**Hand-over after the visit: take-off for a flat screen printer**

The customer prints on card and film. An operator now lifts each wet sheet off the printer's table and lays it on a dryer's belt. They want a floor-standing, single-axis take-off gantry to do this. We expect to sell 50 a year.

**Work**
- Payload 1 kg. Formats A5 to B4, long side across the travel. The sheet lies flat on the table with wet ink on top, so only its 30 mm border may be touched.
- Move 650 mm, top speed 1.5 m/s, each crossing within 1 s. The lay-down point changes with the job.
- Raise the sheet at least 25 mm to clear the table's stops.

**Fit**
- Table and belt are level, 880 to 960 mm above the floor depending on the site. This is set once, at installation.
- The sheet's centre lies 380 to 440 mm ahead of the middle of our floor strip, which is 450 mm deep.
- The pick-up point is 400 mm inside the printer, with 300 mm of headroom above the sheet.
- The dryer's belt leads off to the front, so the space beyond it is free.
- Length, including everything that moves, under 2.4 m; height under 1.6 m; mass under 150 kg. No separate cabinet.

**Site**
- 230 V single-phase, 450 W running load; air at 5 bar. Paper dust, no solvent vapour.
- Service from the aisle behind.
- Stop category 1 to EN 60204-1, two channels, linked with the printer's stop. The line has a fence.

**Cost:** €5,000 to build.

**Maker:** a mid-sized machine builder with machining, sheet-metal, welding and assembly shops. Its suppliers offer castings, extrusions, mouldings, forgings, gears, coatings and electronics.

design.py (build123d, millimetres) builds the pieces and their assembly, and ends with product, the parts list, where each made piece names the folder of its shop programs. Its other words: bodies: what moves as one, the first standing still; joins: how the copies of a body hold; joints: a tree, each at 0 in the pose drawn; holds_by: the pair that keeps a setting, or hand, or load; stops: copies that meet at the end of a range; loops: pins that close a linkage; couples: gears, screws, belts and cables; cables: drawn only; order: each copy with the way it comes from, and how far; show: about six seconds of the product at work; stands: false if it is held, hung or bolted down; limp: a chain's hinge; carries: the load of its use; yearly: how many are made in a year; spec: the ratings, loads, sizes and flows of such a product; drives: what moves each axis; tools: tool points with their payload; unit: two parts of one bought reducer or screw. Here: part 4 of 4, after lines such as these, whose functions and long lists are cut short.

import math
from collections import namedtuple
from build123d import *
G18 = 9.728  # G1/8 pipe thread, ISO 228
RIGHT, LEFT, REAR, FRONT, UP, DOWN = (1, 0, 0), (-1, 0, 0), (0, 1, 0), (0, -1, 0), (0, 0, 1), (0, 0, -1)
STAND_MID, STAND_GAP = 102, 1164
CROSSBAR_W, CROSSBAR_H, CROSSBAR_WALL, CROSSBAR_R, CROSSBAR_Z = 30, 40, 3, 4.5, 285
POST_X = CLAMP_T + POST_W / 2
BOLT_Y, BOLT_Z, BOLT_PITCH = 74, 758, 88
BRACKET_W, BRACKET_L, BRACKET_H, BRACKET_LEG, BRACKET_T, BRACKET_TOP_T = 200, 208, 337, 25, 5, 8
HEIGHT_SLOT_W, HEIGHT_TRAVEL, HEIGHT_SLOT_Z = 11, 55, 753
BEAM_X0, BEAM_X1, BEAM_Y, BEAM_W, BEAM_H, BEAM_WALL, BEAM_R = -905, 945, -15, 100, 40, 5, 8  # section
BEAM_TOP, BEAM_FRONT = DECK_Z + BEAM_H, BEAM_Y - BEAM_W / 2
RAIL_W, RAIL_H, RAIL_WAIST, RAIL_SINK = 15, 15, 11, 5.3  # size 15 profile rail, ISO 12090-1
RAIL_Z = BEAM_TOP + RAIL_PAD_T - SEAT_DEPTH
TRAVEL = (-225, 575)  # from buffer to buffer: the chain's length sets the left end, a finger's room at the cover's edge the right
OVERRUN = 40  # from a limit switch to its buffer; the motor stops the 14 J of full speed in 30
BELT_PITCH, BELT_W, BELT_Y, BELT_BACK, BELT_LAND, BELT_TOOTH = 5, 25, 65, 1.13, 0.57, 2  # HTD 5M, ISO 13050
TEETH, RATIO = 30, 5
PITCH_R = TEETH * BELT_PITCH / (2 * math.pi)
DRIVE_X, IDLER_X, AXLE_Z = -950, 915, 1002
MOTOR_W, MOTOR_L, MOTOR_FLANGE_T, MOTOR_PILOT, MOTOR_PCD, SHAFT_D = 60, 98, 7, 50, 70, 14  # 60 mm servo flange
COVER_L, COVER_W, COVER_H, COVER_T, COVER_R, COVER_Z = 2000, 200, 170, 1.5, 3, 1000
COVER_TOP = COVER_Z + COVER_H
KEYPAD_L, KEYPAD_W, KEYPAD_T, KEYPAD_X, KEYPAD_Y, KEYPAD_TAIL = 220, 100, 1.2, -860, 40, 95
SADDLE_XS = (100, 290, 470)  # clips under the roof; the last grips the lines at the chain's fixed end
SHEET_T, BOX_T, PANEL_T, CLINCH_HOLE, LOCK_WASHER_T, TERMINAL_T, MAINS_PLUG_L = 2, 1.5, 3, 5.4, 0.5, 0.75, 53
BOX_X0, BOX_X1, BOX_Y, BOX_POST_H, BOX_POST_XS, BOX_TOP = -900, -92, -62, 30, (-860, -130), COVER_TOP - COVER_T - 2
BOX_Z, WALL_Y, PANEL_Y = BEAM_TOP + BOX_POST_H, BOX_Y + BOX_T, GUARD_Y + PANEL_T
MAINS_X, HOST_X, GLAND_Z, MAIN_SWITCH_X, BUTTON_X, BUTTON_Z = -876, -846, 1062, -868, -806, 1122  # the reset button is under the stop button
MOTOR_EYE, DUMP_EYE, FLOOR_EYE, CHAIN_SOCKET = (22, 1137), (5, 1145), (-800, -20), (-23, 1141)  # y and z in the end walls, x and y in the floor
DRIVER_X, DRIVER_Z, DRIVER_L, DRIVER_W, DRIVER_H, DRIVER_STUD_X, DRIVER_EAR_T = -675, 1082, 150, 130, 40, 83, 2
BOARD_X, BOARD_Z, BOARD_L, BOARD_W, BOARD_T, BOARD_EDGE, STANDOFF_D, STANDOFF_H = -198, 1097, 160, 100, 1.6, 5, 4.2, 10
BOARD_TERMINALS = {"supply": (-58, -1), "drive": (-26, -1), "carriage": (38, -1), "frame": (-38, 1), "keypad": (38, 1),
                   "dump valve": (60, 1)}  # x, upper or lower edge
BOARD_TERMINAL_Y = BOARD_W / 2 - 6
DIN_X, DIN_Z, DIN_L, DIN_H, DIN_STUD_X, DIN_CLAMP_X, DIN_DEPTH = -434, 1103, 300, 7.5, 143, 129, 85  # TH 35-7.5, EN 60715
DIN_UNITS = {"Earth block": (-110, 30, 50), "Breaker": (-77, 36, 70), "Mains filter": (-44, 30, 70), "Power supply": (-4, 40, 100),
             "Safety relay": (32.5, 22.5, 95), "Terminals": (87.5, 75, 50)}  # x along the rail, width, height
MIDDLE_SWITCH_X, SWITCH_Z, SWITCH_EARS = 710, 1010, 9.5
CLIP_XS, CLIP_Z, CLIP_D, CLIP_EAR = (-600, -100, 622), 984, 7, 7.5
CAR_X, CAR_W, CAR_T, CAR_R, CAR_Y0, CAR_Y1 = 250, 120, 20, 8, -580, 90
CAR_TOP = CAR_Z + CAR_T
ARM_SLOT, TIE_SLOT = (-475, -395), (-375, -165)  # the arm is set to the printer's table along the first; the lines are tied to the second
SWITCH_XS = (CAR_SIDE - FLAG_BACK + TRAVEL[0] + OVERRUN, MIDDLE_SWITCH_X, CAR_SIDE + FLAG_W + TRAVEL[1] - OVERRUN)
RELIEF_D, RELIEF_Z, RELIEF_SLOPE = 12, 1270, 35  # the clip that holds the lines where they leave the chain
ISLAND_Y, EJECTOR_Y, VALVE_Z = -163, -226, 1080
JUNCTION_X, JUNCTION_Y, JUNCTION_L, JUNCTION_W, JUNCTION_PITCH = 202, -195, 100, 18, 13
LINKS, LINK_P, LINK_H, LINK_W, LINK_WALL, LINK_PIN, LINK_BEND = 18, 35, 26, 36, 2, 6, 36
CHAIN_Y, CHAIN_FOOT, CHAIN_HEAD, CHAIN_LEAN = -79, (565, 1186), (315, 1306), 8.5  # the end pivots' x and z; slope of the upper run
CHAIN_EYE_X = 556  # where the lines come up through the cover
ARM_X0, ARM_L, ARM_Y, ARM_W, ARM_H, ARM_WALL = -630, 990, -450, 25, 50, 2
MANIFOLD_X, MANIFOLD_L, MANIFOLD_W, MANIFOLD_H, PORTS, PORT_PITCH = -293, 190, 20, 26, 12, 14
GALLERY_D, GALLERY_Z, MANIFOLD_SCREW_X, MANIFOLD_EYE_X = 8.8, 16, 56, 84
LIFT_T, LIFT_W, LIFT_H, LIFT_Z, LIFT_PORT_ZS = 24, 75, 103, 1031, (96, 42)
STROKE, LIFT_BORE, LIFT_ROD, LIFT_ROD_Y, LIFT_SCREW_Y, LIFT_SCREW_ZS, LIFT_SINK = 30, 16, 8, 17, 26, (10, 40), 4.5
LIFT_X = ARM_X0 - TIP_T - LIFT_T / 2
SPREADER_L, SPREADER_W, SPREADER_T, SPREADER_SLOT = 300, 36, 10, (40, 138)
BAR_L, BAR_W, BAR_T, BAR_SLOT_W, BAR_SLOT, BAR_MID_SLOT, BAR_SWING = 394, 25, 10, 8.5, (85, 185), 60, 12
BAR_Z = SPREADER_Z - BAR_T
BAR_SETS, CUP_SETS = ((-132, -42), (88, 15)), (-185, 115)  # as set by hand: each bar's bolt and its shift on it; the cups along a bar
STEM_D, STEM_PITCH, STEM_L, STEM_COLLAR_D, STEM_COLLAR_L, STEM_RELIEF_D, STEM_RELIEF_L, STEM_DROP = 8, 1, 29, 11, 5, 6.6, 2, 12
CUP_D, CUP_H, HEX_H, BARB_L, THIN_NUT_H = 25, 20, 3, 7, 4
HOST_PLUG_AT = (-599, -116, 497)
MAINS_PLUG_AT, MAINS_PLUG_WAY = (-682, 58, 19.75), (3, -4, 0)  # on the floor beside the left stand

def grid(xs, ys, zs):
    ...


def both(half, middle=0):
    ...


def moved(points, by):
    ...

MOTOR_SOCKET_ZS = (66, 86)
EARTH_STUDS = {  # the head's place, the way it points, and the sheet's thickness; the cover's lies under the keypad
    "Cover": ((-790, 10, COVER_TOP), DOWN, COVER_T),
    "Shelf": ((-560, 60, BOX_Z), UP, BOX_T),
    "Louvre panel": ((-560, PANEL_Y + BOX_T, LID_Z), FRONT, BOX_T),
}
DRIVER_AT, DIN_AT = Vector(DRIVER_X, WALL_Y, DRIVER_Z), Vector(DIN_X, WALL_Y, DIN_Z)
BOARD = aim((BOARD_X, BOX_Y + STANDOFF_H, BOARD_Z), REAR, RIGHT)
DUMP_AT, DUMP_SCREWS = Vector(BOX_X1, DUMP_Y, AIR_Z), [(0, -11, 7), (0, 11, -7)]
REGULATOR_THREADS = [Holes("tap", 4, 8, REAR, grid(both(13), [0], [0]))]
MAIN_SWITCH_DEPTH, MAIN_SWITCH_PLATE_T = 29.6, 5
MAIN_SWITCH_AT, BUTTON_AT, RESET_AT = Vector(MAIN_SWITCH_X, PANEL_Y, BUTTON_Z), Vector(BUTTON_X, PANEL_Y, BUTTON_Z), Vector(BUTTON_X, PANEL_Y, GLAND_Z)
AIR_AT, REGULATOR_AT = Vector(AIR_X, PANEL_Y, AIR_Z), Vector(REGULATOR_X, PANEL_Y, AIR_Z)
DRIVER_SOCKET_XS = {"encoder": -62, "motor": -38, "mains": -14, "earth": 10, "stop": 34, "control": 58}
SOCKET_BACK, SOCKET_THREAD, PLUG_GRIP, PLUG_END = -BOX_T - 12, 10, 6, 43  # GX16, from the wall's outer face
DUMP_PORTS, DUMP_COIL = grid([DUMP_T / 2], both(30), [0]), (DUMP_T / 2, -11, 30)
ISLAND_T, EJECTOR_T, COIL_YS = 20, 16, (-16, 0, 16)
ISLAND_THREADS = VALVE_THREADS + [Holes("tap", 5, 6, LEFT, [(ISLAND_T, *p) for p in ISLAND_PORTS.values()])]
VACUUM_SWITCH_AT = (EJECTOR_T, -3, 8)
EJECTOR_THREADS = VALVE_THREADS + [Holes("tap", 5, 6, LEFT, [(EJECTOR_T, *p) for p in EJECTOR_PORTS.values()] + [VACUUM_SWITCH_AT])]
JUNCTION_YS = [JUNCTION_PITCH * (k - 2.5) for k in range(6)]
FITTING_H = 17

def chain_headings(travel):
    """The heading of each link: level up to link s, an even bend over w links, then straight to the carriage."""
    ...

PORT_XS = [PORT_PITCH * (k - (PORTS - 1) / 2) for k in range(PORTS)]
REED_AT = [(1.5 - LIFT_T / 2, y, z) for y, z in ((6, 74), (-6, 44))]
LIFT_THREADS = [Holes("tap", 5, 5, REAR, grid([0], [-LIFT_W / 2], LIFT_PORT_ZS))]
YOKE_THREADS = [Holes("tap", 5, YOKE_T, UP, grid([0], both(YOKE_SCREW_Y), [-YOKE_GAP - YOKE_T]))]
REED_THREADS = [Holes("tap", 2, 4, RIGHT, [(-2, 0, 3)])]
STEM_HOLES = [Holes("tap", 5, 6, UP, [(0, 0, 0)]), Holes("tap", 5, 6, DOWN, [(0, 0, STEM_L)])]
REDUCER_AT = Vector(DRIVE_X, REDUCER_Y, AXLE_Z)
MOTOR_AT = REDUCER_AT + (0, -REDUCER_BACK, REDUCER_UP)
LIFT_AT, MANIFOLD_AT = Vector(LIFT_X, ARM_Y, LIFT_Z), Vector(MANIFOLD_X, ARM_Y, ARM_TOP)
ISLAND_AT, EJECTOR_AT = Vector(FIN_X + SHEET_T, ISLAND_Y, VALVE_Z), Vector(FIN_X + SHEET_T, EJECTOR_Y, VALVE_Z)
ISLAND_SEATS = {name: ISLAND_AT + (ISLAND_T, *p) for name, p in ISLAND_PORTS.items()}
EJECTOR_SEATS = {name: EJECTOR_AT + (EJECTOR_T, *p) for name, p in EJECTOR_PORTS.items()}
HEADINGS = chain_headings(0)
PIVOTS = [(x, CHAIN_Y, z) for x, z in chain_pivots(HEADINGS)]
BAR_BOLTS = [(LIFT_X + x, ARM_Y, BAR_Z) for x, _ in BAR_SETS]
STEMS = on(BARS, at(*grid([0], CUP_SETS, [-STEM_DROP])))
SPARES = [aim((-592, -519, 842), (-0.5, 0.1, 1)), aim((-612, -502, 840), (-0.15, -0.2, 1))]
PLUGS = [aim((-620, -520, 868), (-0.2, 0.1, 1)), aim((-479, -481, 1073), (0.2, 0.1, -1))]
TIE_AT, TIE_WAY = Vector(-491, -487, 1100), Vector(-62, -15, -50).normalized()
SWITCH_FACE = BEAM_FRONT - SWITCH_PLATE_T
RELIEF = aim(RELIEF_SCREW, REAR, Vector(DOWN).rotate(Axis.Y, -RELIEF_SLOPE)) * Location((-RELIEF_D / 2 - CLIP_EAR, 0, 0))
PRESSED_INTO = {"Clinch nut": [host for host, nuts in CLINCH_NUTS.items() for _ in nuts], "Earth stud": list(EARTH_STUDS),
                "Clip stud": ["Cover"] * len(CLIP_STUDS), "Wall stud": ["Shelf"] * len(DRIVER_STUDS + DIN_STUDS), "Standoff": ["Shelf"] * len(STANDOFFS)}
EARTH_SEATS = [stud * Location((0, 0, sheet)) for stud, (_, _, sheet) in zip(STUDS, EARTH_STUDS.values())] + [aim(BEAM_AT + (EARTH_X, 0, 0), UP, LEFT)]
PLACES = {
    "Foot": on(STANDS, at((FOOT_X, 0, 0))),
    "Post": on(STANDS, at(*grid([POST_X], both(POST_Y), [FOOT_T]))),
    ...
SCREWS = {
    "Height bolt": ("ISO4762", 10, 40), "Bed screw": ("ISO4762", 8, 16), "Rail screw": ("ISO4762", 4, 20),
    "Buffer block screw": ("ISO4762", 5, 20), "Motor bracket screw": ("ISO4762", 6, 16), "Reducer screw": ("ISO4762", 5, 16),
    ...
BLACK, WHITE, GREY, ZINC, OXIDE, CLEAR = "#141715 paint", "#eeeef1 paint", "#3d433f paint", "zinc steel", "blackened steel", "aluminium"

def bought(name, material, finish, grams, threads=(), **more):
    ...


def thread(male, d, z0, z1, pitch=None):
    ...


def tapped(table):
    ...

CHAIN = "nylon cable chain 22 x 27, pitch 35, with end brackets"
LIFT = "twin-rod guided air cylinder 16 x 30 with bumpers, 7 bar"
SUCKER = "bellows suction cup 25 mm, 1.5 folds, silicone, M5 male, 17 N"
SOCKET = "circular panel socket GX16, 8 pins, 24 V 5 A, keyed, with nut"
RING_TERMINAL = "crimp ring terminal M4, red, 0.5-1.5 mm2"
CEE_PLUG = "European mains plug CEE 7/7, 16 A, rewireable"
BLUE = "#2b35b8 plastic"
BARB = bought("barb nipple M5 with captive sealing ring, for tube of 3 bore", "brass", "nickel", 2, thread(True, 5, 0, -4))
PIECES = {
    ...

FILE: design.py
    "Chain socket": bought(SOCKET, "zinc", "nickel", 9, thread(True, 16, -BOX_T, SOCKET_THREAD, 1)),
    "Socket nut": bought(SOCKET, "brass", "nickel", 1.4, thread(False, 16, 0, 2, 1)),
    "Chain plug": bought("circular cable plug GX16, 8 pins, 24 V 5 A, keyed, with cord grip", "zinc", "nickel", 17,
                         thread(False, 16, SOCKET_THREAD - PLUG_GRIP, SOCKET_THREAD, 1)),
    "Dump valve": bought("solenoid dump valve 3/2, vents when off, 24 V 3 W, 6 mm push-in ports, silencer", "aluminium", "dark grey plastic", 110),
    "Regulator": bought("air filter-regulator G1/4, 10 bar, with 6 mm push-in outlet", "aluminium", "grey paint", 220, tapped(REGULATOR_THREADS)),
    "DIN rail": bought(f"DIN rail TH 35-7.5, {DIN_L} long", "steel", ZINC, 95),
    "End clamp": bought("end clamp, DIN rail clip", "PA6 V0", "grey plastic", 12),
    "Breaker": bought("circuit breaker, 2-pole, 230 V C6 A, DIN rail clip", "PA6 V0", "dark grey plastic", 220),
    "Mains filter": bought("mains filter 230 V 6 A with earth terminal, DIN rail clip", "PA6 V0", "dark grey plastic", 200),
    "Safety relay": bought("safety relay, two channels, monitored reset, 2 instant and 2 delayed contacts, 24 V 4 W, DIN rail clip", "PA6 V0",
                           "dark grey plastic", 235),
    "Terminals": bought("terminal blocks, 12 double-deck with bridges, 24 V 10 A, DIN rail clip", "PA6 V0", "dark grey plastic", 190),
    "Earth block": bought("earth terminal block, ten ways, DIN rail clip", "brass", "#9cbb2a plastic", 100),
    "Earth terminal": bought(RING_TERMINAL, "copper", "tin", 0.56),
    "Terminal sleeve": bought(RING_TERMINAL, "PVC", "red plastic", 0.08),
    "Earth lock washer": bought("toothed lock washer DIN 6797 A 4.3", "spring steel", ZINC, 0.1),
    "Slot switch": bought("slotted optical switch, 5 mm gap, 24 V, NPN", "PBT-GF30", "black plastic", 5),
    "Cable clip": bought("nylon P-clip 7 mm, 10 wide, M4", "PA6", "white plastic", 0.7),
    "Relief clip": bought("nylon P-clip 12 mm, 10 wide, M4", "PA6", "black plastic", 1),
    "Chain foot": bought(CHAIN, "PA6", "black plastic", 12),
    "Chain link": bought(CHAIN, "PA6", "black plastic", 11),
    "Chain head": bought(CHAIN, "PA6", "black plastic", 10),
    "Valve island": bought("solenoid valve island, one 5/2 and two 2/2, M5, three coils of 24 V 1 W", "aluminium", "dark grey plastic", 110,
                           tapped(ISLAND_THREADS)),
    "Ejector": bought("vacuum ejector with filter, silencer and blow-off port, 1.0 nozzle, M5", "aluminium", "dark grey plastic", 65, tapped(EJECTOR_THREADS)),
    "Vacuum switch": bought("vacuum switch M5, 24 V, NPN", "brass", "nickel", 15, thread(True, 5, 0, -4)),
    "Valve fitting": bought("push-in fitting M5, 6 mm tube, blue", "PBT-GF30", BLUE, 5, thread(True, 5, 0, -4)),
    "Small fitting": bought("push-in fitting M5, 4 mm tube, blue", "PBT-GF30", BLUE, 4, thread(True, 5, 0, -4)),
    "Ejector fitting": bought("push-in fitting M5, 6 mm tube, nickel-plated", "brass", "nickel", 8, thread(True, 5, 0, -4)),
    "Manifold fitting": bought("push-in fitting G1/8, 6 mm tube, blue", "PBT-GF30", BLUE, 8, thread(True, G18, 0, -6)),
    "Manifold plug": bought("socket screw plug G1/8 with sealant", "brass", "nickel", 3, thread(True, G18, 0, -7)),
    "Manifold barb": BARB,
    "Stem barb": BARB,
    "Junction box": bought("sensor and actuator junction box, six M8 sockets with a signal each, 24 V 2 A", "PBT-GF30", "black plastic", 55),
    "Lift cylinder": bought(LIFT, "aluminium", CLEAR, 330, tapped(LIFT_THREADS)),
    "Lift rods": bought(LIFT, "steel", "steel", 120, tapped(YOKE_THREADS)),
    "Flow control": bought("flow control elbow M5, 4 mm tube", "PBT-GF30", BLUE, 8, thread(True, 5, 0, -4)),
    "Reed switch": bought("reed switch 24 V, for a 4 mm groove", "PA6", "black plastic", 3, tapped(REED_THREADS)),
    "Cup spigot": bought(SUCKER, "brass", "nickel", 2.2, thread(True, 5, 0, 4.5)),
    "Cup": bought(SUCKER, "silicone", "#cdd2c2 plastic", 2, flexible=True),
    "Check valve": bought("vacuum check valve M5 with barb", "aluminium", CLEAR, 2, thread(False, 5, 0, 6)),
    "Tube plug": bought("blanking plug for 5 x 3 tube", "PP", "white plastic", 0.4),
    "Cable tie": bought("cable tie 7 x 120, nylon", "PA6", "black plastic", 1, flexible=True),
    "Host plug": bought("circular cable plug, 12 pins, 24 V", "zinc", "light grey plastic", 45),
    "Mains plug": bought(CEE_PLUG, "PVC", "black plastic", 35),
    "Mains pins": bought(CEE_PLUG, "brass", "nickel", 7),
}
PIECES["Cover"]["inside"] = GREY
PIECES["Cup stem"]["threads"] = thread(True, STEM_D, STEM_COLLAR_L + STEM_RELIEF_L, STEM_L, STEM_PITCH) + tapped(STEM_HOLES)


def every(*names):
    return [f"{name}-{k + 1}" for name in names for k in range(len(PLACES[name]))]


def span(first, last):
    names = list(PLACES)
    return every(*names[names.index(first):names.index(last) + 1])


# Cables and tubes

def run(body, *points):
    """Points of a cable on one body; a point may be paired with the cable's direction there."""
    return [[body, tuple(p[0]), tuple(p[1])] if len(tuple(p)) == 2 else [body, tuple(p)] for p in points]


def cable(d, finish, *runs):
    return {"d": d, "finish": finish, "through": [point for r in runs for point in r]}


def wire(d, start, end, *via):
    """The way between two terminals, each a point and its outward direction; a sharp turn at either has a radius of three diameters."""
    def leave(terminal, goal):
        point, out = map(Vector, terminal)
        ahead = Vector(goal[0] if len(goal) == 2 else goal) - point
        across = (ahead - out * ahead.dot(out)).normalized() if ahead.get_angle(out) > 55 else None
        return [(point, out)] + ([(point + (out + across) * 3 * d, across)] if across else [])

    stations = [start, *via, end]
    return run("beam", *leave(start, stations[1]), *via, *[(point, -way) for point, way in reversed(leave(end, stations[-2]))])


def lead(d, finish, *way):
    return cable(d, finish, wire(d, *way))


def lane(y, z, x0, x1):
    return [((x, y, z), (x1 - x0, 0, 0)) for x in (x0, x1)]


def din(name, side, row, dx=0):
    """A terminal on the top (1) or the bottom (-1) of a unit, in one of three rows."""
    return DIN_AT + (DIN_UNITS[name][0] + dx, DIN_H + 12 * row - 2, side * DIN_DEPTH / 2), (0, 0, side)

def driver(socket, side):
    return DRIVER_AT + (DRIVER_SOCKET_XS[socket], DRIVER_W + 7, side * 7), (0, 0, side)


def board(terminal, dx=0):
    x, side = BOARD_TERMINALS[terminal]
    return (BOARD * Location((x + dx, side * BOARD_TERMINAL_Y, BOARD_T + 8))).position, REAR


def main_switch(dx, dz):
    return MAIN_SWITCH_AT + (dx, -PANEL_T - MAIN_SWITCH_DEPTH, dz), FRONT


def button(seat):
    return seat + (5, -47, 0), FRONT


def earth_terminal(k):
    barrel = PLACES["Earth terminal"][k] * Location((17, 0, 1.7))
    return barrel.position, barrel.x_axis.direction


def through_chain(dy):
    y, middles = CHAIN_Y + dy, [(place * Location((LINK_P / 2, dy, 0))).position for place in PLACES["Chain link"]]
    under = run("beam", *[((x, y, COVER_TOP - COVER_T - RELIEF_D / 2 - 1.2), RIGHT) for x in SADDLE_XS], (525, y, 1143),
                ((CHAIN_EYE_X - 2, y, COVER_TOP - 1), (0.2, 0, 1)))
    links = [[f"link {k + 1}", tuple(p), (math.cos(h), 0, math.sin(h))] for k, (p, h) in enumerate(zip(middles, map(math.radians, HEADINGS)))]
    drop = run("carriage", ((CHAIN_HEAD[0], y, CHAIN_HEAD[1] - 11), (-1, 0, -1)),
               ((RELIEF.position.X, y - 3.6, RELIEF.position.Z), RELIEF.y_axis.direction), (258, y - 14, 1256), (218 - dy, -163, 1217 + dy),
               (170 - dy, -253, 1177 + dy), (171 - dy, -293, 1140), (205 - dy, -333, 1104))
    return under + links + drop


# The lines loop under the carriage plate, come up through it and cross the arm, with slack for the arm's setting
WRAP_UNDER = [(316, -298, 1088), (325, -316, 1054), (326, -356, 1023), (324, -421, 1013), (305, -468, 1013), (286, -512, 1017), (275, -537, 1034),
              (270, -539, 1053), (245, -531, 1070), (198, -515, 1071), (110, -501, 1079)]
WRAP_OVER = [(58, -497, 1089), (33, -489, 1102), (23, -466, 1116), (33, -440, 1123), (58, -427, 1119), (102, -423, 1112), (136, -420, 1098)]


def to_arm(k):
    by = Vector(((1, 1, 1), (-1, -1, 1), (-1, 1, -1), (1, -1, -1))[k]) * 1.8
    return run("carriage", *moved(WRAP_UNDER, by)) + run("arm", *moved(WRAP_OVER + [(128, -418, 1066), (70, -426, 1074), (0, -430, 1094)], by))


def bundle(k, r=6.5):
    """The way of one of nine tubes through the tie, at the k-th of eight places round its middle."""
    ring = Plane(origin=(0, 0, 0), z_dir=TIE_WAY, x_dir=TIE_WAY.cross(Vector(REAR)))
    by = ring.from_local_coords((r * math.cos(k * math.pi / 4), r * math.sin(k * math.pi / 4), 0))
    return [(TIE_AT + TIE_WAY * 3.5 + by, TIE_WAY), Vector(-554, -503, 1056) + by]


def port(k):
    return MANIFOLD_AT + (PORT_XS[k], 0, MANIFOLD_H + HEX_H + BARB_L - 3)


def vacuum_tube(k, body, way, end, height):
    x, tip = port(k).X, end * Location((0, 0, height))
    arch = [(port(k), UP), (x - 14 - 2 * k, -454, 1160 + 2.2 * k), (-408 + 7 * k, -463 - k % 3 * 3, 1161 + 4.2 * k)]
    arch += [(-424 - k, -472 - k % 3 * 3, 1150 + 2.6 * k)] * (k > 1)
    return cable(5, PALE, run("arm", *arch, *bundle((4, 3, 5, 2, 6, 1, 7, 0)[k])), run(body, *way, (tip.position, -tip.z_axis.direction)))


def lift_tube(k, name):
    inlet = (PLACES["Flow control"][k] * Location((19, 0, 8))).position
    out = [(ISLAND_SEATS[name] + (FITTING_H, 0, 0), RIGHT), (304 - 4 * k, -182 - 6 * k, 1094), (304 - 4 * k, -260, 1094 + 4 * k)]
    along = [(-200, -433, 1098 - 4 * k), (-390, -433, 1102 - 4 * k), (-440, -455, 1122 + 4 * k), *bundle(4 * k, 2), (-612, -520, 1036 + 4 * k),
             (-675 + 10 * k, -524, 1033 + 4 * k)]
    rise = [(-712, -516, 1060), (-697, -499, 1104)] if k == 0 else [(-692, -511, 1043)]
    return cable(4, PALE, run("carriage", *out), to_arm(k + 1), run("arm", *along, *rise, (inlet, (1, 0, 1))))


def hairpin(start, end, way, rise=0):
    """A half circle from one port to its neighbour, so far out along their way."""
    start, end, way = Vector(start), Vector(end), Vector(way)
    bow = [(start + way * rise, way), ((start + end) / 2 + way * (rise + (end - start).length / 2), end - start), (end + way * rise, -way)]
    return [(start, way), *bow, (end, -way)] if rise else bow


def coil(turns=6):
    """The mains lead round the left crossbar; its first turns are slack, and lean to the rear."""
    x, top = STAND_MID - STAND_GAP / 2 - POST_X, CROSSBAR_Z + 28
    for angle in map(math.radians, range(180, 360 * turns + 46, 45)):
        slack = 1 - angle / (2 * math.pi * turns)
        r, down = 28 + 7 * slack, 1 - math.cos(angle)
        yield x - r * math.sin(angle), (70 + 29 * down) * slack - 78, top - r * down


LEAD, EARTH, PALE, BLUE_TUBE = "black rubber", "#9cbb2a plastic", "#e2ded2 plastic", "#3048d8 plastic"
MOTOR_SOCKETS = [(MOTOR_AT + (0, MOTOR_W / 2 + 10, z), REAR) for z in MOTOR_SOCKET_ZS]
JUNCTION_SOCKETS = [(JUNCTION_X, JUNCTION_Y + y, CAR_TOP + 18) for y in JUNCTION_YS]
FLOOR_WAYS = [Vector(*FLOOR_EYE, BOX_Z) + by for by in grid(both(2), both(2), [0])]
STEM_TOP = STEM_L + HEX_H + BARB_L - 3

# 230 V, 6 A: plug > main switch (3 x 1.5 mm2) > breaker > filter > servo driver and 24 V supply (0.75 mm2).
# Earth: the lead's core > earth block > a wire of 1.5 mm2 each to filter, supply, driver, cover, box, lid and beam (8 of 10 ways);
#   the motor's runs on from the driver in its cable.
# 24 V, 2.5 A: supply > terminals (23 of 24 levels) > safety relay, slot switches and control board (1 A fuse). 5 V, 0.1 A: regulator on the board.
# 24 V for the valves, 0.3 A: board > an instant contact of the safety relay > board > dump valve, and > chain > junction box.
# Motor (2.8 A, 8.5 A peak) and encoder: one cable each from the driver, which takes step, direction and enable from the board.
# Stop, category 1: the stop button and the printer's stop (host lead) lie in series on the terminals, in two channels to the safety relay.
#   The button's other two contacts go by the terminals and the host lead into the printer's own stop circuit.
#   The relay's instant contacts cut the valves, so that the dump valve vents the lift, and work the driver's quick stop (30 mm, 0.04 s);
#   its delayed contacts open safe torque off 0.2 s later. Only the reset button arms it again. Without mains, the dynamic brake shorts the motor.
# Slot switches and the printer's signals: terminals > board.
# Three valve coils, vacuum switch and two reed switches: a socket each on the junction box > chain (8 cores) > plug on the box > board.
# Air, 5 bar: regulator > dump valve > chain > valve island > lift, and > ejector (nozzle, or blow-off port) > manifold > cups.
# To lift the cover, pull the chain's plug and hose at the box's end, through their hatch, and free the keypad's plug and the cover's earth wire behind the lid.
CABLES = [
    cable(8, LEAD, run("beam", *hairpin(main_switch(-8, 0)[0], (MAINS_X, main_switch(0, 0)[0].Y, GLAND_Z), FRONT), ((MAINS_X, PANEL_Y + 23, GLAND_Z), REAR),
                       (-860, 160, 1036), (-720, 135, 975), (-610, 130, 955)),
          run("stands", (-545, 152, 860), (-535, 146, 780), (-535, 146, 480), (-548, 147, 380), (-556, 138, 305), (-552, 85, 256), *coil(),
              (-550, -80, 284), (-566, -72, 200), (-592, -48, 70),
              (Vector(MAINS_PLUG_AT) + Vector(MAINS_PLUG_WAY).normalized() * MAINS_PLUG_L, -Vector(MAINS_PLUG_WAY)))),  # mains lead
    lead(3, EARTH, main_switch(6, -12), din("Earth block", 1, 2, -8), (-845, 10, 1112), (-760, -31, 1125), (-620, -31, 1152)),  # its earth core
    lead(3, EARTH, din("Earth block", 1, 1, 8), din("Mains filter", 1, 1, -6)),
    lead(3, EARTH, din("Earth block", -1, 1, 8), din("Power supply", -1, 1)),
    lead(3, EARTH, din("Earth block", -1, 3, -8), driver("earth", -1), ((-625, 74, 1054), (-1, 0.4, 0))),
    lead(3, EARTH, din("Earth block", 1, 3, -8), earth_terminal(0), (-640, 8, 1160)),  # cover
    lead(3, EARTH, din("Earth block", -1, 3, 4), earth_terminal(1)),  # box
    lead(3, EARTH, din("Earth block", 1, 3, 6), earth_terminal(2), (-500, 45, 1148), (-440, 66, 1120), (-440, 80, 1072), (-500, 92, 1085)),  # lid, with slack
    lead(3, EARTH, din("Earth block", -1, 2, -8), earth_terminal(3), ((-780, -26, 1052), LEFT), (FLOOR_WAYS[2], DOWN)),  # beam
    lead(5, LEAD, main_switch(8, 10), din("Breaker", 1, 3), (-835, 20, 1150), (-700, -8, 1152), (-570, -8, 1161)),  # main switch to breaker
    lead(5, LEAD, din("Breaker", -1, 3, -8), din("Mains filter", -1, 3, 8)),
    lead(5, LEAD, din("Mains filter", 1, 3, -6), driver("mains", 1), (-520, 50, 1156), (-620, 76, 1120)),
    lead(4, LEAD, din("Mains filter", 1, 2, 4), din("Power supply", 1, 2, -4)),
    lead(4, LEAD, din("Power supply", 1, 1, 12), din("Terminals", 1, 1, -25)),  # 24 V to the terminals
    lead(3, LEAD, din("Terminals", 1, 2, -15), din("Safety relay", 1, 2, -4)),  # 24 V to the relay
    lead(4, LEAD, din("Terminals", 1, 2, 25), board("supply", -5)),  # 24 V to the board
    lead(5, LEAD, button(BUTTON_AT), din("Terminals", -1, 3, -10), (-785, 20, 1085), *lane(25, 1047, -740, -440)),  # stop button, two channels each for gantry and printer, 8 x 0.2 mm2
    lead(5, LEAD, din("Terminals", 1, 3, -5), din("Safety relay", 1, 3, 6)),  # both stops to the relay, two channels
    lead(3, LEAD, button(RESET_AT), din("Safety relay", -1, 2, 4), *lane(34, 1050, -760, -470)),  # reset button
    lead(5, LEAD, din("Safety relay", -1, 3, -4), driver("stop", -1), (-450, 55, 1046), (-590, 76, 1056)),  # quick stop and safe torque off
    lead(4, LEAD, din("Safety relay", 1, 3, -4), board("supply", 5), (-385, 12, 1157), (-290, 5, 1150)),  # the valves' 24 V, out and back
    lead(3, LEAD, board("dump valve"), (DUMP_AT + DUMP_COIL, FRONT), (-138, 0, 1090), (-125, 5, 1135), ((BOX_X1, *DUMP_EYE), RIGHT)),
    lead(7, "#d06a1c plastic", MOTOR_SOCKETS[0], driver("motor", 1), (Vector(BOX_X0, *MOTOR_EYE) - (0, 0, 3.2), RIGHT), (-780, 42, 1125)),
    lead(6, "grey plastic", MOTOR_SOCKETS[1], driver("encoder", 1), (Vector(BOX_X0, *MOTOR_EYE) + (0, 0, 3.8), RIGHT), (-800, 40, 1136)),
    lead(6, LEAD, board("drive"), driver("control", 1), (-290, 55, 1145), (-540, 66, 1138)),  # step, direction, enable, ready
    cable(6, LEAD, wire(6, din("Terminals", -1, 3, 10), ((HOST_X, PANEL_Y - 8, GLAND_Z), FRONT), *lane(14, 1043, -400, -790), (-840, 45, 1058)),
          run("beam", ((HOST_X, PANEL_Y + 23, GLAND_Z), REAR), (-832, 150, 1042), (-730, 122, 990), (-620, 112, 950)),
          run("stands", (-590, 40, 840), (-585, -66, 730), (-594, -106, 620), (HOST_PLUG_AT, DOWN))),  # host lead, 12 x 0.2 mm2
    lead(6, LEAD, din("Terminals", -1, 2, 28), board("frame")),  # switches and printer to the board
    lead(2, "grey plastic", ((KEYPAD_X + KEYPAD_TAIL, KEYPAD_Y, COVER_TOP), DOWN), board("keypad"), (-750, 50, 1152), *lane(76, 1156, -680, -240),
         (-170, 35, 1080)),  # the keypad's tail
    *[cable(3, LEAD, run("beam", ((x - 5, SWITCH_FACE - 9, SWITCH_Z - 9), LEFT),
                         *[((c, BEAM_FRONT - 4.7 + dy, CLIP_Z + dz), LEFT) for c in (x - 70, *CLIP_XS[::-1]) if c < x],
                         (-765, -75 + dy, 1005 + 2 * dz), (eye.X - 1, -45, 1019 + 2 * dz)),
            wire(3, (eye, UP), din("Terminals", -1, 2, 6 * dz - 18), *lane(2 * dz - 4, 1048, -750, -420)))
      for x, eye, (dy, dz) in zip(SWITCH_XS, (FLOOR_WAYS[1], FLOOR_WAYS[0], FLOOR_WAYS[3]), ((0.9, 1.6), (-1.8, 0), (0.9, -1.6)))],  # slot switches
    lead(6, LEAD, board("carriage"), ((BOX_X1 + SOCKET_BACK, *CHAIN_SOCKET), LEFT)),
    cable(6, LEAD, run("beam", ((BOX_X1 + PLUG_END, *CHAIN_SOCKET), RIGHT)), through_chain(3),
          run("carriage", (212, -322, 1072), ((JUNCTION_X, JUNCTION_Y - JUNCTION_L / 2, CAR_TOP + 6), REAR))),  # control cable
    cable(6, LEAD, run("beam", (REGULATOR_AT + (-34, 26, 0), LEFT), (AIR_AT, FRONT), (DUMP_AT + DUMP_PORTS[1], FRONT))),  # air to the dump valve
    cable(6, LEAD, run("beam", (DUMP_AT + DUMP_PORTS[0], FRONT), (-55, -45, 1122), (10, -78, 1148)), through_chain(-3),
          run("carriage", (251, -345, 1086), (292, -300, 1066), (303, -240, 1060), (296, -195, 1059), ((294.5, -165, 1064), (0, 2, 1)),
              (ISLAND_SEATS["supply"] + (FITTING_H, 0, 0), LEFT))),  # air
    *[cable(d, LEAD, run("carriage", *hairpin(*[seats[name] + (FITTING_H, 0, 0) for seats, name in ((ISLAND_SEATS, out), (EJECTOR_SEATS, to))], RIGHT)))
      for d, out, to in ((6, "vacuum", "supply"), (4, "blow", "blow"))],  # valves to the ejector
    *[cable(3, LEAD, run("carriage", (socket, UP), (215, (socket[1] + ISLAND_Y + y) / 2, 1099), (ISLAND_AT + (2, y, 24), RIGHT)))
      for socket, y in zip(JUNCTION_SOCKETS[3:], COIL_YS)],  # a lead for each coil
    cable(3, LEAD, run("carriage", (JUNCTION_SOCKETS[2], UP), (222, -203, 1102), (270, -208, 1103), (293, -219, 1096),
                       (EJECTOR_AT + VACUUM_SWITCH_AT + (24, 0, 0), LEFT))),  # vacuum switch
    cable(6, "#b9b4b6 plastic", run("carriage", (EJECTOR_SEATS["vacuum"] + (FITTING_H, 0, 0), RIGHT), (300, -262, 1086)), to_arm(0),
          run("arm", (-60, -436, 1108), (-120, -448, 1112), (MANIFOLD_AT + (MANIFOLD_L / 2 + FITTING_H, 0, GALLERY_Z), LEFT))),  # vacuum
    lift_tube(0, "lower"),
    lift_tube(1, "raise"),
    *[cable(2.5, LEAD, run("carriage", (JUNCTION_SOCKETS[k], UP), (206, -250, 1088), (235, -285, 1080), (290, -285, 1094)), to_arm(3),
            run("arm", (-400, -434, 1090 - 3 * k), (-590, -426, 1092), (-660, -404, 1100), (-684, -425, LIFT_Z + z + 11),
                (LIFT_AT + (x - 2, y, z + 11), RIGHT)))
      for k, (x, y, z) in enumerate(REED_AT)],  # reed switches
    cable(12, LEAD, run("carriage", *WRAP_UNDER), run("arm", *WRAP_OVER)),  # a spiral wrap round those five lines
    vacuum_tube(0, "cup 4", [(-590, -490, 1042), (-606, -440, 1042), (-604, -380, 1044), (-604, -340, 1050)], STEMS[3], STEM_TOP),
    vacuum_tube(1, "cup 3", [(-580, -530, 1040), (-566, -572, 1044), (-548, -602, 1049)], STEMS[2], STEM_TOP),
    # Two spare cups and two plugged tubes hang as delivered; for work they are tied up to the arm
    *[vacuum_tube(2 + k, "arm", moved([(-606, -513, 1027), (-633, -513, 985), (-638, -513, 915)], by), end, height)
      for k, (by, end, height) in enumerate(zip(((7, -4, -3), (5, 7, -3), (-3, -7, 3)), SPARES + PLUGS, (16, 16, -3)))],
    cable(5, PALE, run("arm", (port(5), UP), (-311, -459, 1151), (-338, -468, 1146), (-385, -472, 1102), (-436, -474, 1065), (-466, -478, 1058),
                       (PLUGS[1].position, UP))),
    vacuum_tube(6, "cup 1", [(-612, -524, 1030), (-690, -532, 1030), (-737, -555, 1040), (-749, -610, 1056), (-749, -652, 1052)], STEMS[0], STEM_TOP),
    vacuum_tube(7, "cup 2", [(-612, -516, 1031), (-700, -524, 1028), (-770, -500, 1042), (-802, -440, 1052), (-808, -398, 1050)], STEMS[1], STEM_TOP),
    *[cable(4, BLUE_TUBE, run("arm", *hairpin(port(k), port(k + 2), UP, rise))) for k, rise in ((8, 57), (9, 32))],  # spare ports, bridged
    cable(3, BLUE_TUBE, run("arm", (-238, -453, 1181), (-200, -451, 1190), (-160, -450, 1193))),  # the tail of their tie
]


# Order of assembly

def put(copies, way, travel=60):
    return {"put": every(copies) if isinstance(copies, str) else copies, "from": way, "travel": travel}


def drive(*names, only=None, side=1):
    """Screws, nuts and fittings go in along their own axes."""
    steps = []
    for name in names:
        ways = {}
        for k, place in enumerate(PLACES[name]):
            if only is None or k + 1 in only:
                ways.setdefault(tuple(round(side * v, 6) for v in place.z_axis.direction), []).append(f"{name}-{k + 1}")
        steps += [put(copies, way, SCREWS[name][2] + 4 if name in SCREWS else 16) for way, copies in ways.items()]
    return steps


def group(name, way, travel, *steps):
    return [{"group": name, "steps": list(steps)}, put(["@" + name], way, travel)]


def of_side(side, name):
    copies = every(name)
    return copies[side * len(copies) // 2:(side + 1) * len(copies) // 2]


def stand_steps(side):
    inward, outward, own = (LEFT, RIGHT)[side], (RIGHT, LEFT)[side], lambda name: of_side(side, name)
    return [
        *group(f"stand {side + 1}", UP, 50, {"put": own("Foot")}, put(own("Post"), UP), put(own("Crossbar"), outward), put(own("Gusset"), outward),
               put(own("Post cap"), UP), put(own("Clamp plate"), inward)),
        *group(f"bracket {side + 1}", inward, 50, {"put": own("Bracket top")}, put(own("Slot plate")[:1], DOWN), put(own("Bracket rib"), inward),
               put(own("Bracket cheek"), DOWN, BRACKET_H + 10), put(own("Slot plate")[1:], inward, BRACKET_L)),
    ]


def terminal_steps(k):
    return [*drive("Earth lock washer", only=[k]), put([f"Earth terminal-{k}", f"Terminal sleeve-{k}"], tuple(EARTH_SEATS[k - 1].z_axis.direction), 16)]


def sheet_steps(name):
    """A sheet piece with its clinch nuts, studs and standoffs, which are pressed in before the coat, and masked"""
    steps = [{"put": every(name)}]
    for piece, hosts in PRESSED_INTO.items():
        steps += drive(piece, only=[k + 1 for k, host in enumerate(hosts) if host == name], side=1 if piece == "Clinch nut" else -1)
    return steps


def earth_steps(name):
    k = list(EARTH_STUDS).index(name) + 1
    return [*terminal_steps(k), *drive("Earth nut", only=[k])]


def cup_steps(k):
    return [put([f"Cup spigot-{k}", f"Cup-{k}"], tuple(-PLACES["Cup"][k - 1].z_axis.direction), 15)]


ORDER = [
    *stand_steps(0), *stand_steps(1), *drive("Height washer", "Height bolt"),
    *group("bed", UP, 50, {"put": ["Bed plate-1"]}, put("Beam", UP), put("Rail pad", UP), put("Jack lug", UP), put("Belt guard", UP),
           put("Cover ledge", REAR), put("Cover lug", UP)),
    *drive("Bed screw"),
    put("Rail", UP), *drive("Rail screw"), put(["Ball block-3", "Ball block-4"], LEFT, 830), put(["Ball block-1", "Ball block-2"], LEFT, 760),
    put("Buffer block", UP), *drive("Buffer block screw"), put(["Buffer stud-1", "Buffer-1"], RIGHT, 20), put(["Buffer stud-2", "Buffer-2"], LEFT, 20),
    put("Switch plate", FRONT, 20), *drive("Switch plate screw"), put("Slot switch", FRONT), *drive("Switch screw"),
    put("Cable clip", FRONT), *drive("Clip screw", "Dowel"),
    *group("drive", UP, 100, {"put": every("Reducer", "Reducer output", "Reducer input")}, put(every("Servo motor", "Servo rotor"), UP),
           *drive("Motor screw"), put("Hub screw", RIGHT, 45),
           put("Motor bracket", REAR), *drive("Reducer screw"), put("Key", RIGHT, 10),
           *group("drive wheel", REAR, 60, {"put": ["Drive pulley-1"]}, put(every("Drive bearing outer ring", "Drive bearing inner ring"), REAR)),
           *drive("Pulley set screw"), put("Bearing sleeve", REAR), put("Bearing plate", REAR), *drive("Bearing plate screw")),
    *drive("Motor bracket screw"),
    *group("jack", LEFT, 40, {"put": ["Jack screw-1"]}, put("Jack nut", RIGHT, 45)),
    *group("idler", UP, 70, {"put": ["Idler fork-1"]},
           *group("idler wheel", RIGHT, 60, {"put": ["Idler pulley-1"]}, put(["Bearing outer ring-1", "Bearing inner ring-1"], FRONT),
                  put(["Idler washer-1"], FRONT), put("Idler spacer", REAR), put(["Bearing outer ring-2", "Bearing inner ring-2"], REAR),
                  put(["Idler washer-2"], REAR)),
           put("Idler shaft", FRONT, 70), put("Circlip", REAR, 10)),
    put("Fork screw", DOWN, 20), {"put": ["Belt-1"], "in_place": "threaded"}, put("Pulley hood", UP), *drive("Hood screw"),
    put("Belt clamp", DOWN, 10), put("Belt pad", UP), *drive("Belt pad screw"), put("Carriage plate", UP), *drive("Block screw", "Belt clamp screw"),
    put("Spanner hatch", REAR), *drive("Hatch screw"),
    put("Flag", RIGHT), *drive("Flag screw"),
    *terminal_steps(len(EARTH_SEATS)), *drive("Earth screw", "Box post"),
    # The box is fitted out and wired on the bench; the machine's leads go in from above before the cover; all is serviced through the lid
    *group("box", UP, 60, *sheet_steps("Shelf"), put("Mains guard", LEFT), *group("socket wall", RIGHT, 40, *sheet_steps("Socket wall")),
           *group("panel", REAR, 40, *sheet_steps("Rear panel")), *earth_steps("Shelf"), *drive("Box grommet", "Panel grommet"),
           put("Regulator", REAR), *drive("Regulator screw"), put("Dump valve", RIGHT, 30), *drive("Dump valve screw"),
           put("Chain socket", LEFT, 20), *drive("Socket nut"),
           put(every("Gland", "Gland seal", "Gland dome"), REAR), put(every("Stop button", "Stop head"), REAR), put("Reset button", REAR),
           put(every("Gland nut", "Stop nut", "Reset nut"), FRONT, 20), put(every("Stop contacts", "Reset contacts"), FRONT, 20),
           put("Main switch", FRONT, 20), put("Main switch handle", REAR), *drive("Main switch screw"),
           *group("DIN units", REAR, 180, {"put": ["DIN rail-1"]}, put(["End clamp-1"], LEFT), *[put(name, RIGHT, DIN_L) for name in DIN_UNITS],
                  put(["End clamp-2"], RIGHT)),
           put("Servo driver", REAR, 180), *drive("Wall nut"), put("Control board", REAR, 180), *drive("Board screw")),
    *drive("Box screw", "Panel screw"),
    *group("cover", UP, 200, *sheet_steps("Cover"), put(["Cover end-1"], LEFT), put(["Cover end-2"], RIGHT), *earth_steps("Cover"),
           *drive("Cover grommet", "Cable saddle", "Clip nut"), put("Keypad", UP), put("End panel", RIGHT)),
    *drive("Cover screw"), {"put": ["Chain plug-1"], "path": [(20, 0, 0), (0, 0, -50), (0, -120, 0)]},
    put("Plug hatch", REAR), *drive("Plug hatch screw"),
    *group("lid", REAR, 40, *sheet_steps("Louvre panel"), *earth_steps("Louvre panel")), *drive("Lid screw"),
    put("Valve bracket", UP), *drive("Valve bracket screw"), put(every("Valve island", "Ejector"), RIGHT),
    *drive("Valve screw", "Valve fitting", "Small fitting", "Ejector fitting", "Vacuum switch"), put("Junction box", UP), *drive("Junction box screw"),
    put("Mast block", UP), *drive("Mast block screw"), put("Mast", RIGHT), *drive("Mast screw"), put("Chain bracket", LEFT), *drive("Chain bracket screw"),
    *drive("Relief clip", "Relief screw"), put("Chain foot", UP), *drive("Chain foot screw"), put("Chain head", UP), *drive("Chain head screw"),
    *[{"put": [link], "in_place": "opened"} for link in every("Chain link")],  # the chain comes in one length and snaps on to its ends
    *group("arm", UP, 60, {"put": ["Arm-1"]}, put("Arm insert", RIGHT, 160), put("Arm clamp", FRONT), *drive("Arm screw"), put("Tip block", LEFT),
           *drive("Tip screw"), put("Guide key", DOWN), *drive("Guide key screw"),
           put("Manifold", UP), put("Manifold screw", DOWN), *drive("Manifold fitting", "Manifold plug", "Manifold barb")),
    *drive("Arm clamp washer", "Arm clamp screw"),
    put(every("Lift cylinder", "Lift rods"), LEFT), *drive("Lift screw", "Flow control"), put("Reed switch", UP, 70), *drive("Reed set screw"),
    put("Gripper bar", DOWN), *drive("Gripper bar screw"), put("Cup bar", DOWN), *drive("Cup bolt washer", "Cup bar bolt", "Cup bar washer", "Cup bar nut"),
    *[step for k in range(1, 5) for step in group(f"cup {k}", DOWN, 40, {"put": [f"Cup stem-{k}"]}, put([f"Lower stem nut-{k}"], UP), *cup_steps(k))],
    *drive("Upper stem nut", "Stem barb"),
    put("Check valve", DOWN), *cup_steps(5), *cup_steps(6), put("Tube plug", FRONT), {"put": ["Cable tie-1"], "in_place": "tied"},
    put(every("Host plug", "Mains plug", "Mains pins"), LEFT),
]



def bends(headings):
    return [b - a for a, b in zip([0, *headings], headings)]


def go(start, end, seconds):
    count = math.ceil(abs(end - start) / LINK_P)
    weights = [1 / math.sqrt(min(k + 0.5, count - k - 0.5, 4)) for k in range(count)]
    steps = []
    for k, weight in enumerate(weights):
        travel = start + (end - start) * (k + 1) / count
        turns = [now - drawn for now, drawn in zip(bends(chain_headings(travel)), bends(HEADINGS))]
        steps.append({"move": {"travel": travel, **{f"chain {i + 1}": turns[i] for i in range(1, LINKS - 1)}}, "seconds": seconds * weight / sum(weights),
                      "steady": True})
    return steps


DIP = [{"move": {"lift": STROKE}, "seconds": 0.5}, {"move": {"lift": 0}, "seconds": 0.5}]
PICK, DROP = TRAVEL[0] + OVERRUN + 6, TRAVEL[1] - OVERRUN - 6
MOTOR_RATED, MOTOR_PEAK, EFFICIENCY = 1.27, 2.5, 0.9  # the driver's torque limit holds the peak below the motor's own 3.8
NEWTONS_PER_NM = RATIO * EFFICIENCY / (PITCH_R / 1000)


def pairs(first, second, how):
    """Each copy of the first piece joined to its own copy of the second."""
    a, b = every(first), every(second)
    return [[copy, b[k * len(b) // len(a)], how] for k, copy in enumerate(a)]


product = {
    "name": "Single-axis sheet take-off gantry",
    "yearly": 50,
    "pieces": PIECES,
    "bodies": {
        "stands": span("Foot", "Height washer"),
        "beam": [copy for copy in span("Slot plate", "Chain foot screw") if copy not in every(
            "Reducer output", "Key", "Drive pulley", "Pulley set screw", "Drive bearing inner ring", "Servo rotor", "Reducer input", "Hub screw",
            "Idler pulley", "Bearing outer ring")],
        "drive pulley": every("Reducer output", "Key", "Drive pulley", "Pulley set screw", "Drive bearing inner ring"),
        "rotor": every("Servo rotor", "Reducer input", "Hub screw"),
        "idler": every("Idler pulley", "Bearing outer ring"),
        "carriage": span("Chain head", "Junction box screw"),
        "arm": [*span("Arm clamp", "Lift cylinder"), *span("Lift screw", "Reed set screw"), *span("Check valve", "Cable tie"),
                "Cup spigot-5", "Cup spigot-6", "Cup-5", "Cup-6"],
        "gripper": every("Lift rods", "Gripper bar", "Gripper bar screw"),
        **{f"cup bar {k}": [f"{name}-{k}" for name in ("Cup bar", "Cup bar bolt", "Cup bolt washer", "Cup bar washer", "Cup bar nut")] for k in (1, 2)},
        **{f"cup {k}": [f"{name}-{k}" for name in ("Cup stem", "Lower stem nut", "Upper stem nut", "Stem barb", "Cup spigot", "Cup")] for k in range(1, 5)},
        **{f"link {k + 1}": [link] for k, link in enumerate(every("Chain link"))},
    },
    "joins": [
        # MAG fillet welds, stitched along the bed, with none beside the idler fork; the cover's corners and the box are TIG welded
        *pairs("Post", "Foot", "weld"), *pairs("Post", "Crossbar", "weld"), *pairs("Post", "Clamp plate", "weld"), *pairs("Post cap", "Post", "weld"),
        *pairs("Gusset", "Post", "weld"), *pairs("Gusset", "Foot", "weld"), *pairs("Slot plate", "Bracket top", "weld"),
        *pairs("Bracket cheek", "Bracket top", "weld"),
        *[[rib, of_side(side, "Slot plate")[0], "weld"] for side in (0, 1) for rib in of_side(side, "Bracket rib")],
        *[[cheek, wall, "weld"] for side in (0, 1) for cheek in of_side(side, "Bracket cheek") for wall in of_side(side, "Slot plate")],
        *pairs("Beam", "Bed plate", "weld"), *pairs("Jack lug", "Bed plate", "weld"), *pairs("Belt guard", "Bed plate", "weld"),
        *pairs("Jack lug", "Beam", "weld"), *pairs("Cover lug", "Bed plate", "weld"), *pairs("Cover end", "Cover", "weld"),
        *pairs("Rail pad", "Beam", "weld"), *pairs("Cover ledge", "Belt guard", "weld"), *pairs("Rear panel", "Shelf", "weld"),
        *[[end, wall, "weld"] for end in every("Mains guard", "Socket wall") for wall in every("Shelf", "Rear panel")],
        *pairs("Dowel", "Bed plate", "press"), *pairs("Bearing outer ring", "Idler pulley", "press"), *pairs("Idler washer", "Bearing inner ring", "press"),
        *pairs("Drive bearing inner ring", "Drive pulley", "press"),
        *[[copy, f"{host}-1", "press"] for name, hosts in PRESSED_INTO.items() for copy, host in zip(every(name), hosts)],
        ["End panel-1", "Cover end-2", "glue"], *pairs("Keypad", "Cover", "glue"), *pairs("Reducer input", "Servo rotor", "clamp"),
        *[[copy, "DIN rail-1", "clamp"] for copy in every("End clamp", *DIN_UNITS)],  # by their own spring clips
    ],
    "joints": [
        # Set with the bed on a hoist; the next row of holes adds 44 to this range
        {"name": "height", "type": "slide", "on": "stands", "moves": "beam", "at": (STAND_MID + STAND_GAP / 2, 0, BOLT_Z), "axis": UP,
         "range": both(HEIGHT_TRAVEL / 2, BOLT_Z - HEIGHT_SLOT_Z), "holds_by": ["Clamp plate-1", "Slot plate-1"]},
        # The cover's front is open: the line's fence must keep people out of this joint's path
        {"name": "travel", "type": "slide", "on": "beam", "moves": "carriage", "at": (CAR_X, BEAM_Y, RAIL_Z + RAIL_H), "axis": RIGHT, "range": TRAVEL},
        {"name": "drive pulley", "type": "hinge", "on": "beam", "moves": "drive pulley", "at": REDUCER_AT, "axis": REAR},
        {"name": "rotor", "type": "hinge", "on": "beam", "moves": "rotor", "at": MOTOR_AT, "axis": UP},
        {"name": "idler", "type": "hinge", "on": "beam", "moves": "idler", "at": (IDLER_X, BELT_Y, AXLE_Z), "axis": REAR},
        # Set with both screws a quarter turn slack and a hand under the arm
        {"name": "reach", "type": "slide", "on": "carriage", "moves": "arm", "at": (CAR_X, ARM_SLOT[0], CAR_TOP), "axis": REAR,
         "range": (0, ARM_SLOT[1] - ARM_SLOT[0]), "holds_by": ["Arm clamp-1", "Carriage plate-1"]},
        {"name": "lift", "type": "slide", "on": "arm", "moves": "gripper", "at": LIFT_AT, "axis": DOWN, "range": (0, STROKE)},
        # With its bolt slack, a bar also swivels on it and shifts along its own slot
        *[{"name": f"cup bar {k + 1}", "type": "slide", "on": "gripper", "moves": f"cup bar {k + 1}", "at": BAR_BOLTS[k], "axis": RIGHT,
           "range": sorted(math.copysign(end, x) - x for end in SPREADER_SLOT), "holds_by": [f"Cup bar-{k + 1}", "Gripper bar-1"]}
          for k, (x, _) in enumerate(BAR_SETS)],
        *[{"name": f"cup {k + 1}", "type": "slide", "on": f"cup bar {k // 2 + 1}", "moves": f"cup {k + 1}", "at": stem.position + (0, 0, STEM_DROP),
           "axis": stem.y_axis.direction,
           "range": sorted(math.copysign(end, CUP_SETS[k % 2]) - CUP_SETS[k % 2] for end in BAR_SLOT),
           "holds_by": [f"Upper stem nut-{k + 1}", f"Cup bar-{k // 2 + 1}"]}
          for k, stem in enumerate(STEMS)],
        *[{"name": f"chain {k + 1}", "type": "hinge", "on": f"link {k}" if k else "beam", "moves": f"link {k + 1}", "at": PIVOTS[k], "axis": FRONT,
           "range": (-1 - bend, LINK_BEND - bend), "limp": True} for k, bend in enumerate(bends(HEADINGS))],
    ],
    "stops": [{"joint": "travel", "at": end, "between": ["Carriage plate-1", f"Buffer-{k + 1}"]} for k, end in enumerate(TRAVEL)],
    "loops": [{"between": [f"link {LINKS}", "carriage"], "at": PIVOTS[-1], "axis": FRONT}],
    "couples": [
        {"follows": "drive pulley", "drive": "travel", "ratio": 360 / (TEETH * BELT_PITCH), "between": ["Drive pulley-1", "Belt clamp-1"], "belt": "Belt-1"},
        {"follows": "idler", "drive": "drive pulley", "between": ["Idler pulley-1", "Drive pulley-1"], "belt": "Belt-1"},
        {"follows": "rotor", "drive": "drive pulley", "ratio": RATIO, "between": ["Reducer input-1", "Reducer output-1"], "unit": True},
    ],
    "drives": [
        {"joint": "travel", "by": ["Servo motor-1", "Servo rotor-1"], "rated": int(MOTOR_RATED * NEWTONS_PER_NM), "peak": int(MOTOR_PEAK * NEWTONS_PER_NM),
         "speed": 1500, "brake": False},
        {"joint": "lift", "by": ["Lift cylinder-1", "Lift rods-1"], "rated": 150, "peak": 150, "speed": 300,
         "brake": False},  # two 16 bores less their rods, at 5 bar
    ],
    "tools": [{"on": "Gripper bar-1", "at": (LIFT_X, ARM_Y, BAR_Z - STEM_DROP - HEX_H - CUP_H), "payload_kg": 1}],
    "carries": [{"on": every("Cup stem"), "newtons": 10}],
    "cables": CABLES,
    "order": ORDER,
    "show": [*go(0, PICK, 0.8), *DIP, *go(PICK, DROP, 1.8), *DIP, *go(DROP, 0, 1.4)],
    "spec": {
        "grams": 130000,
        "volts": 230, "watts": 450, "size": [COVER_L, None, None],
        "flows": [{"of": "air", "bar": -0.7, "in": MANIFOLD_AT + (MANIFOLD_L / 2 + FITTING_H - 2, 0, GALLERY_Z), "out": port(0), "bore": 1.5}],
    },
}
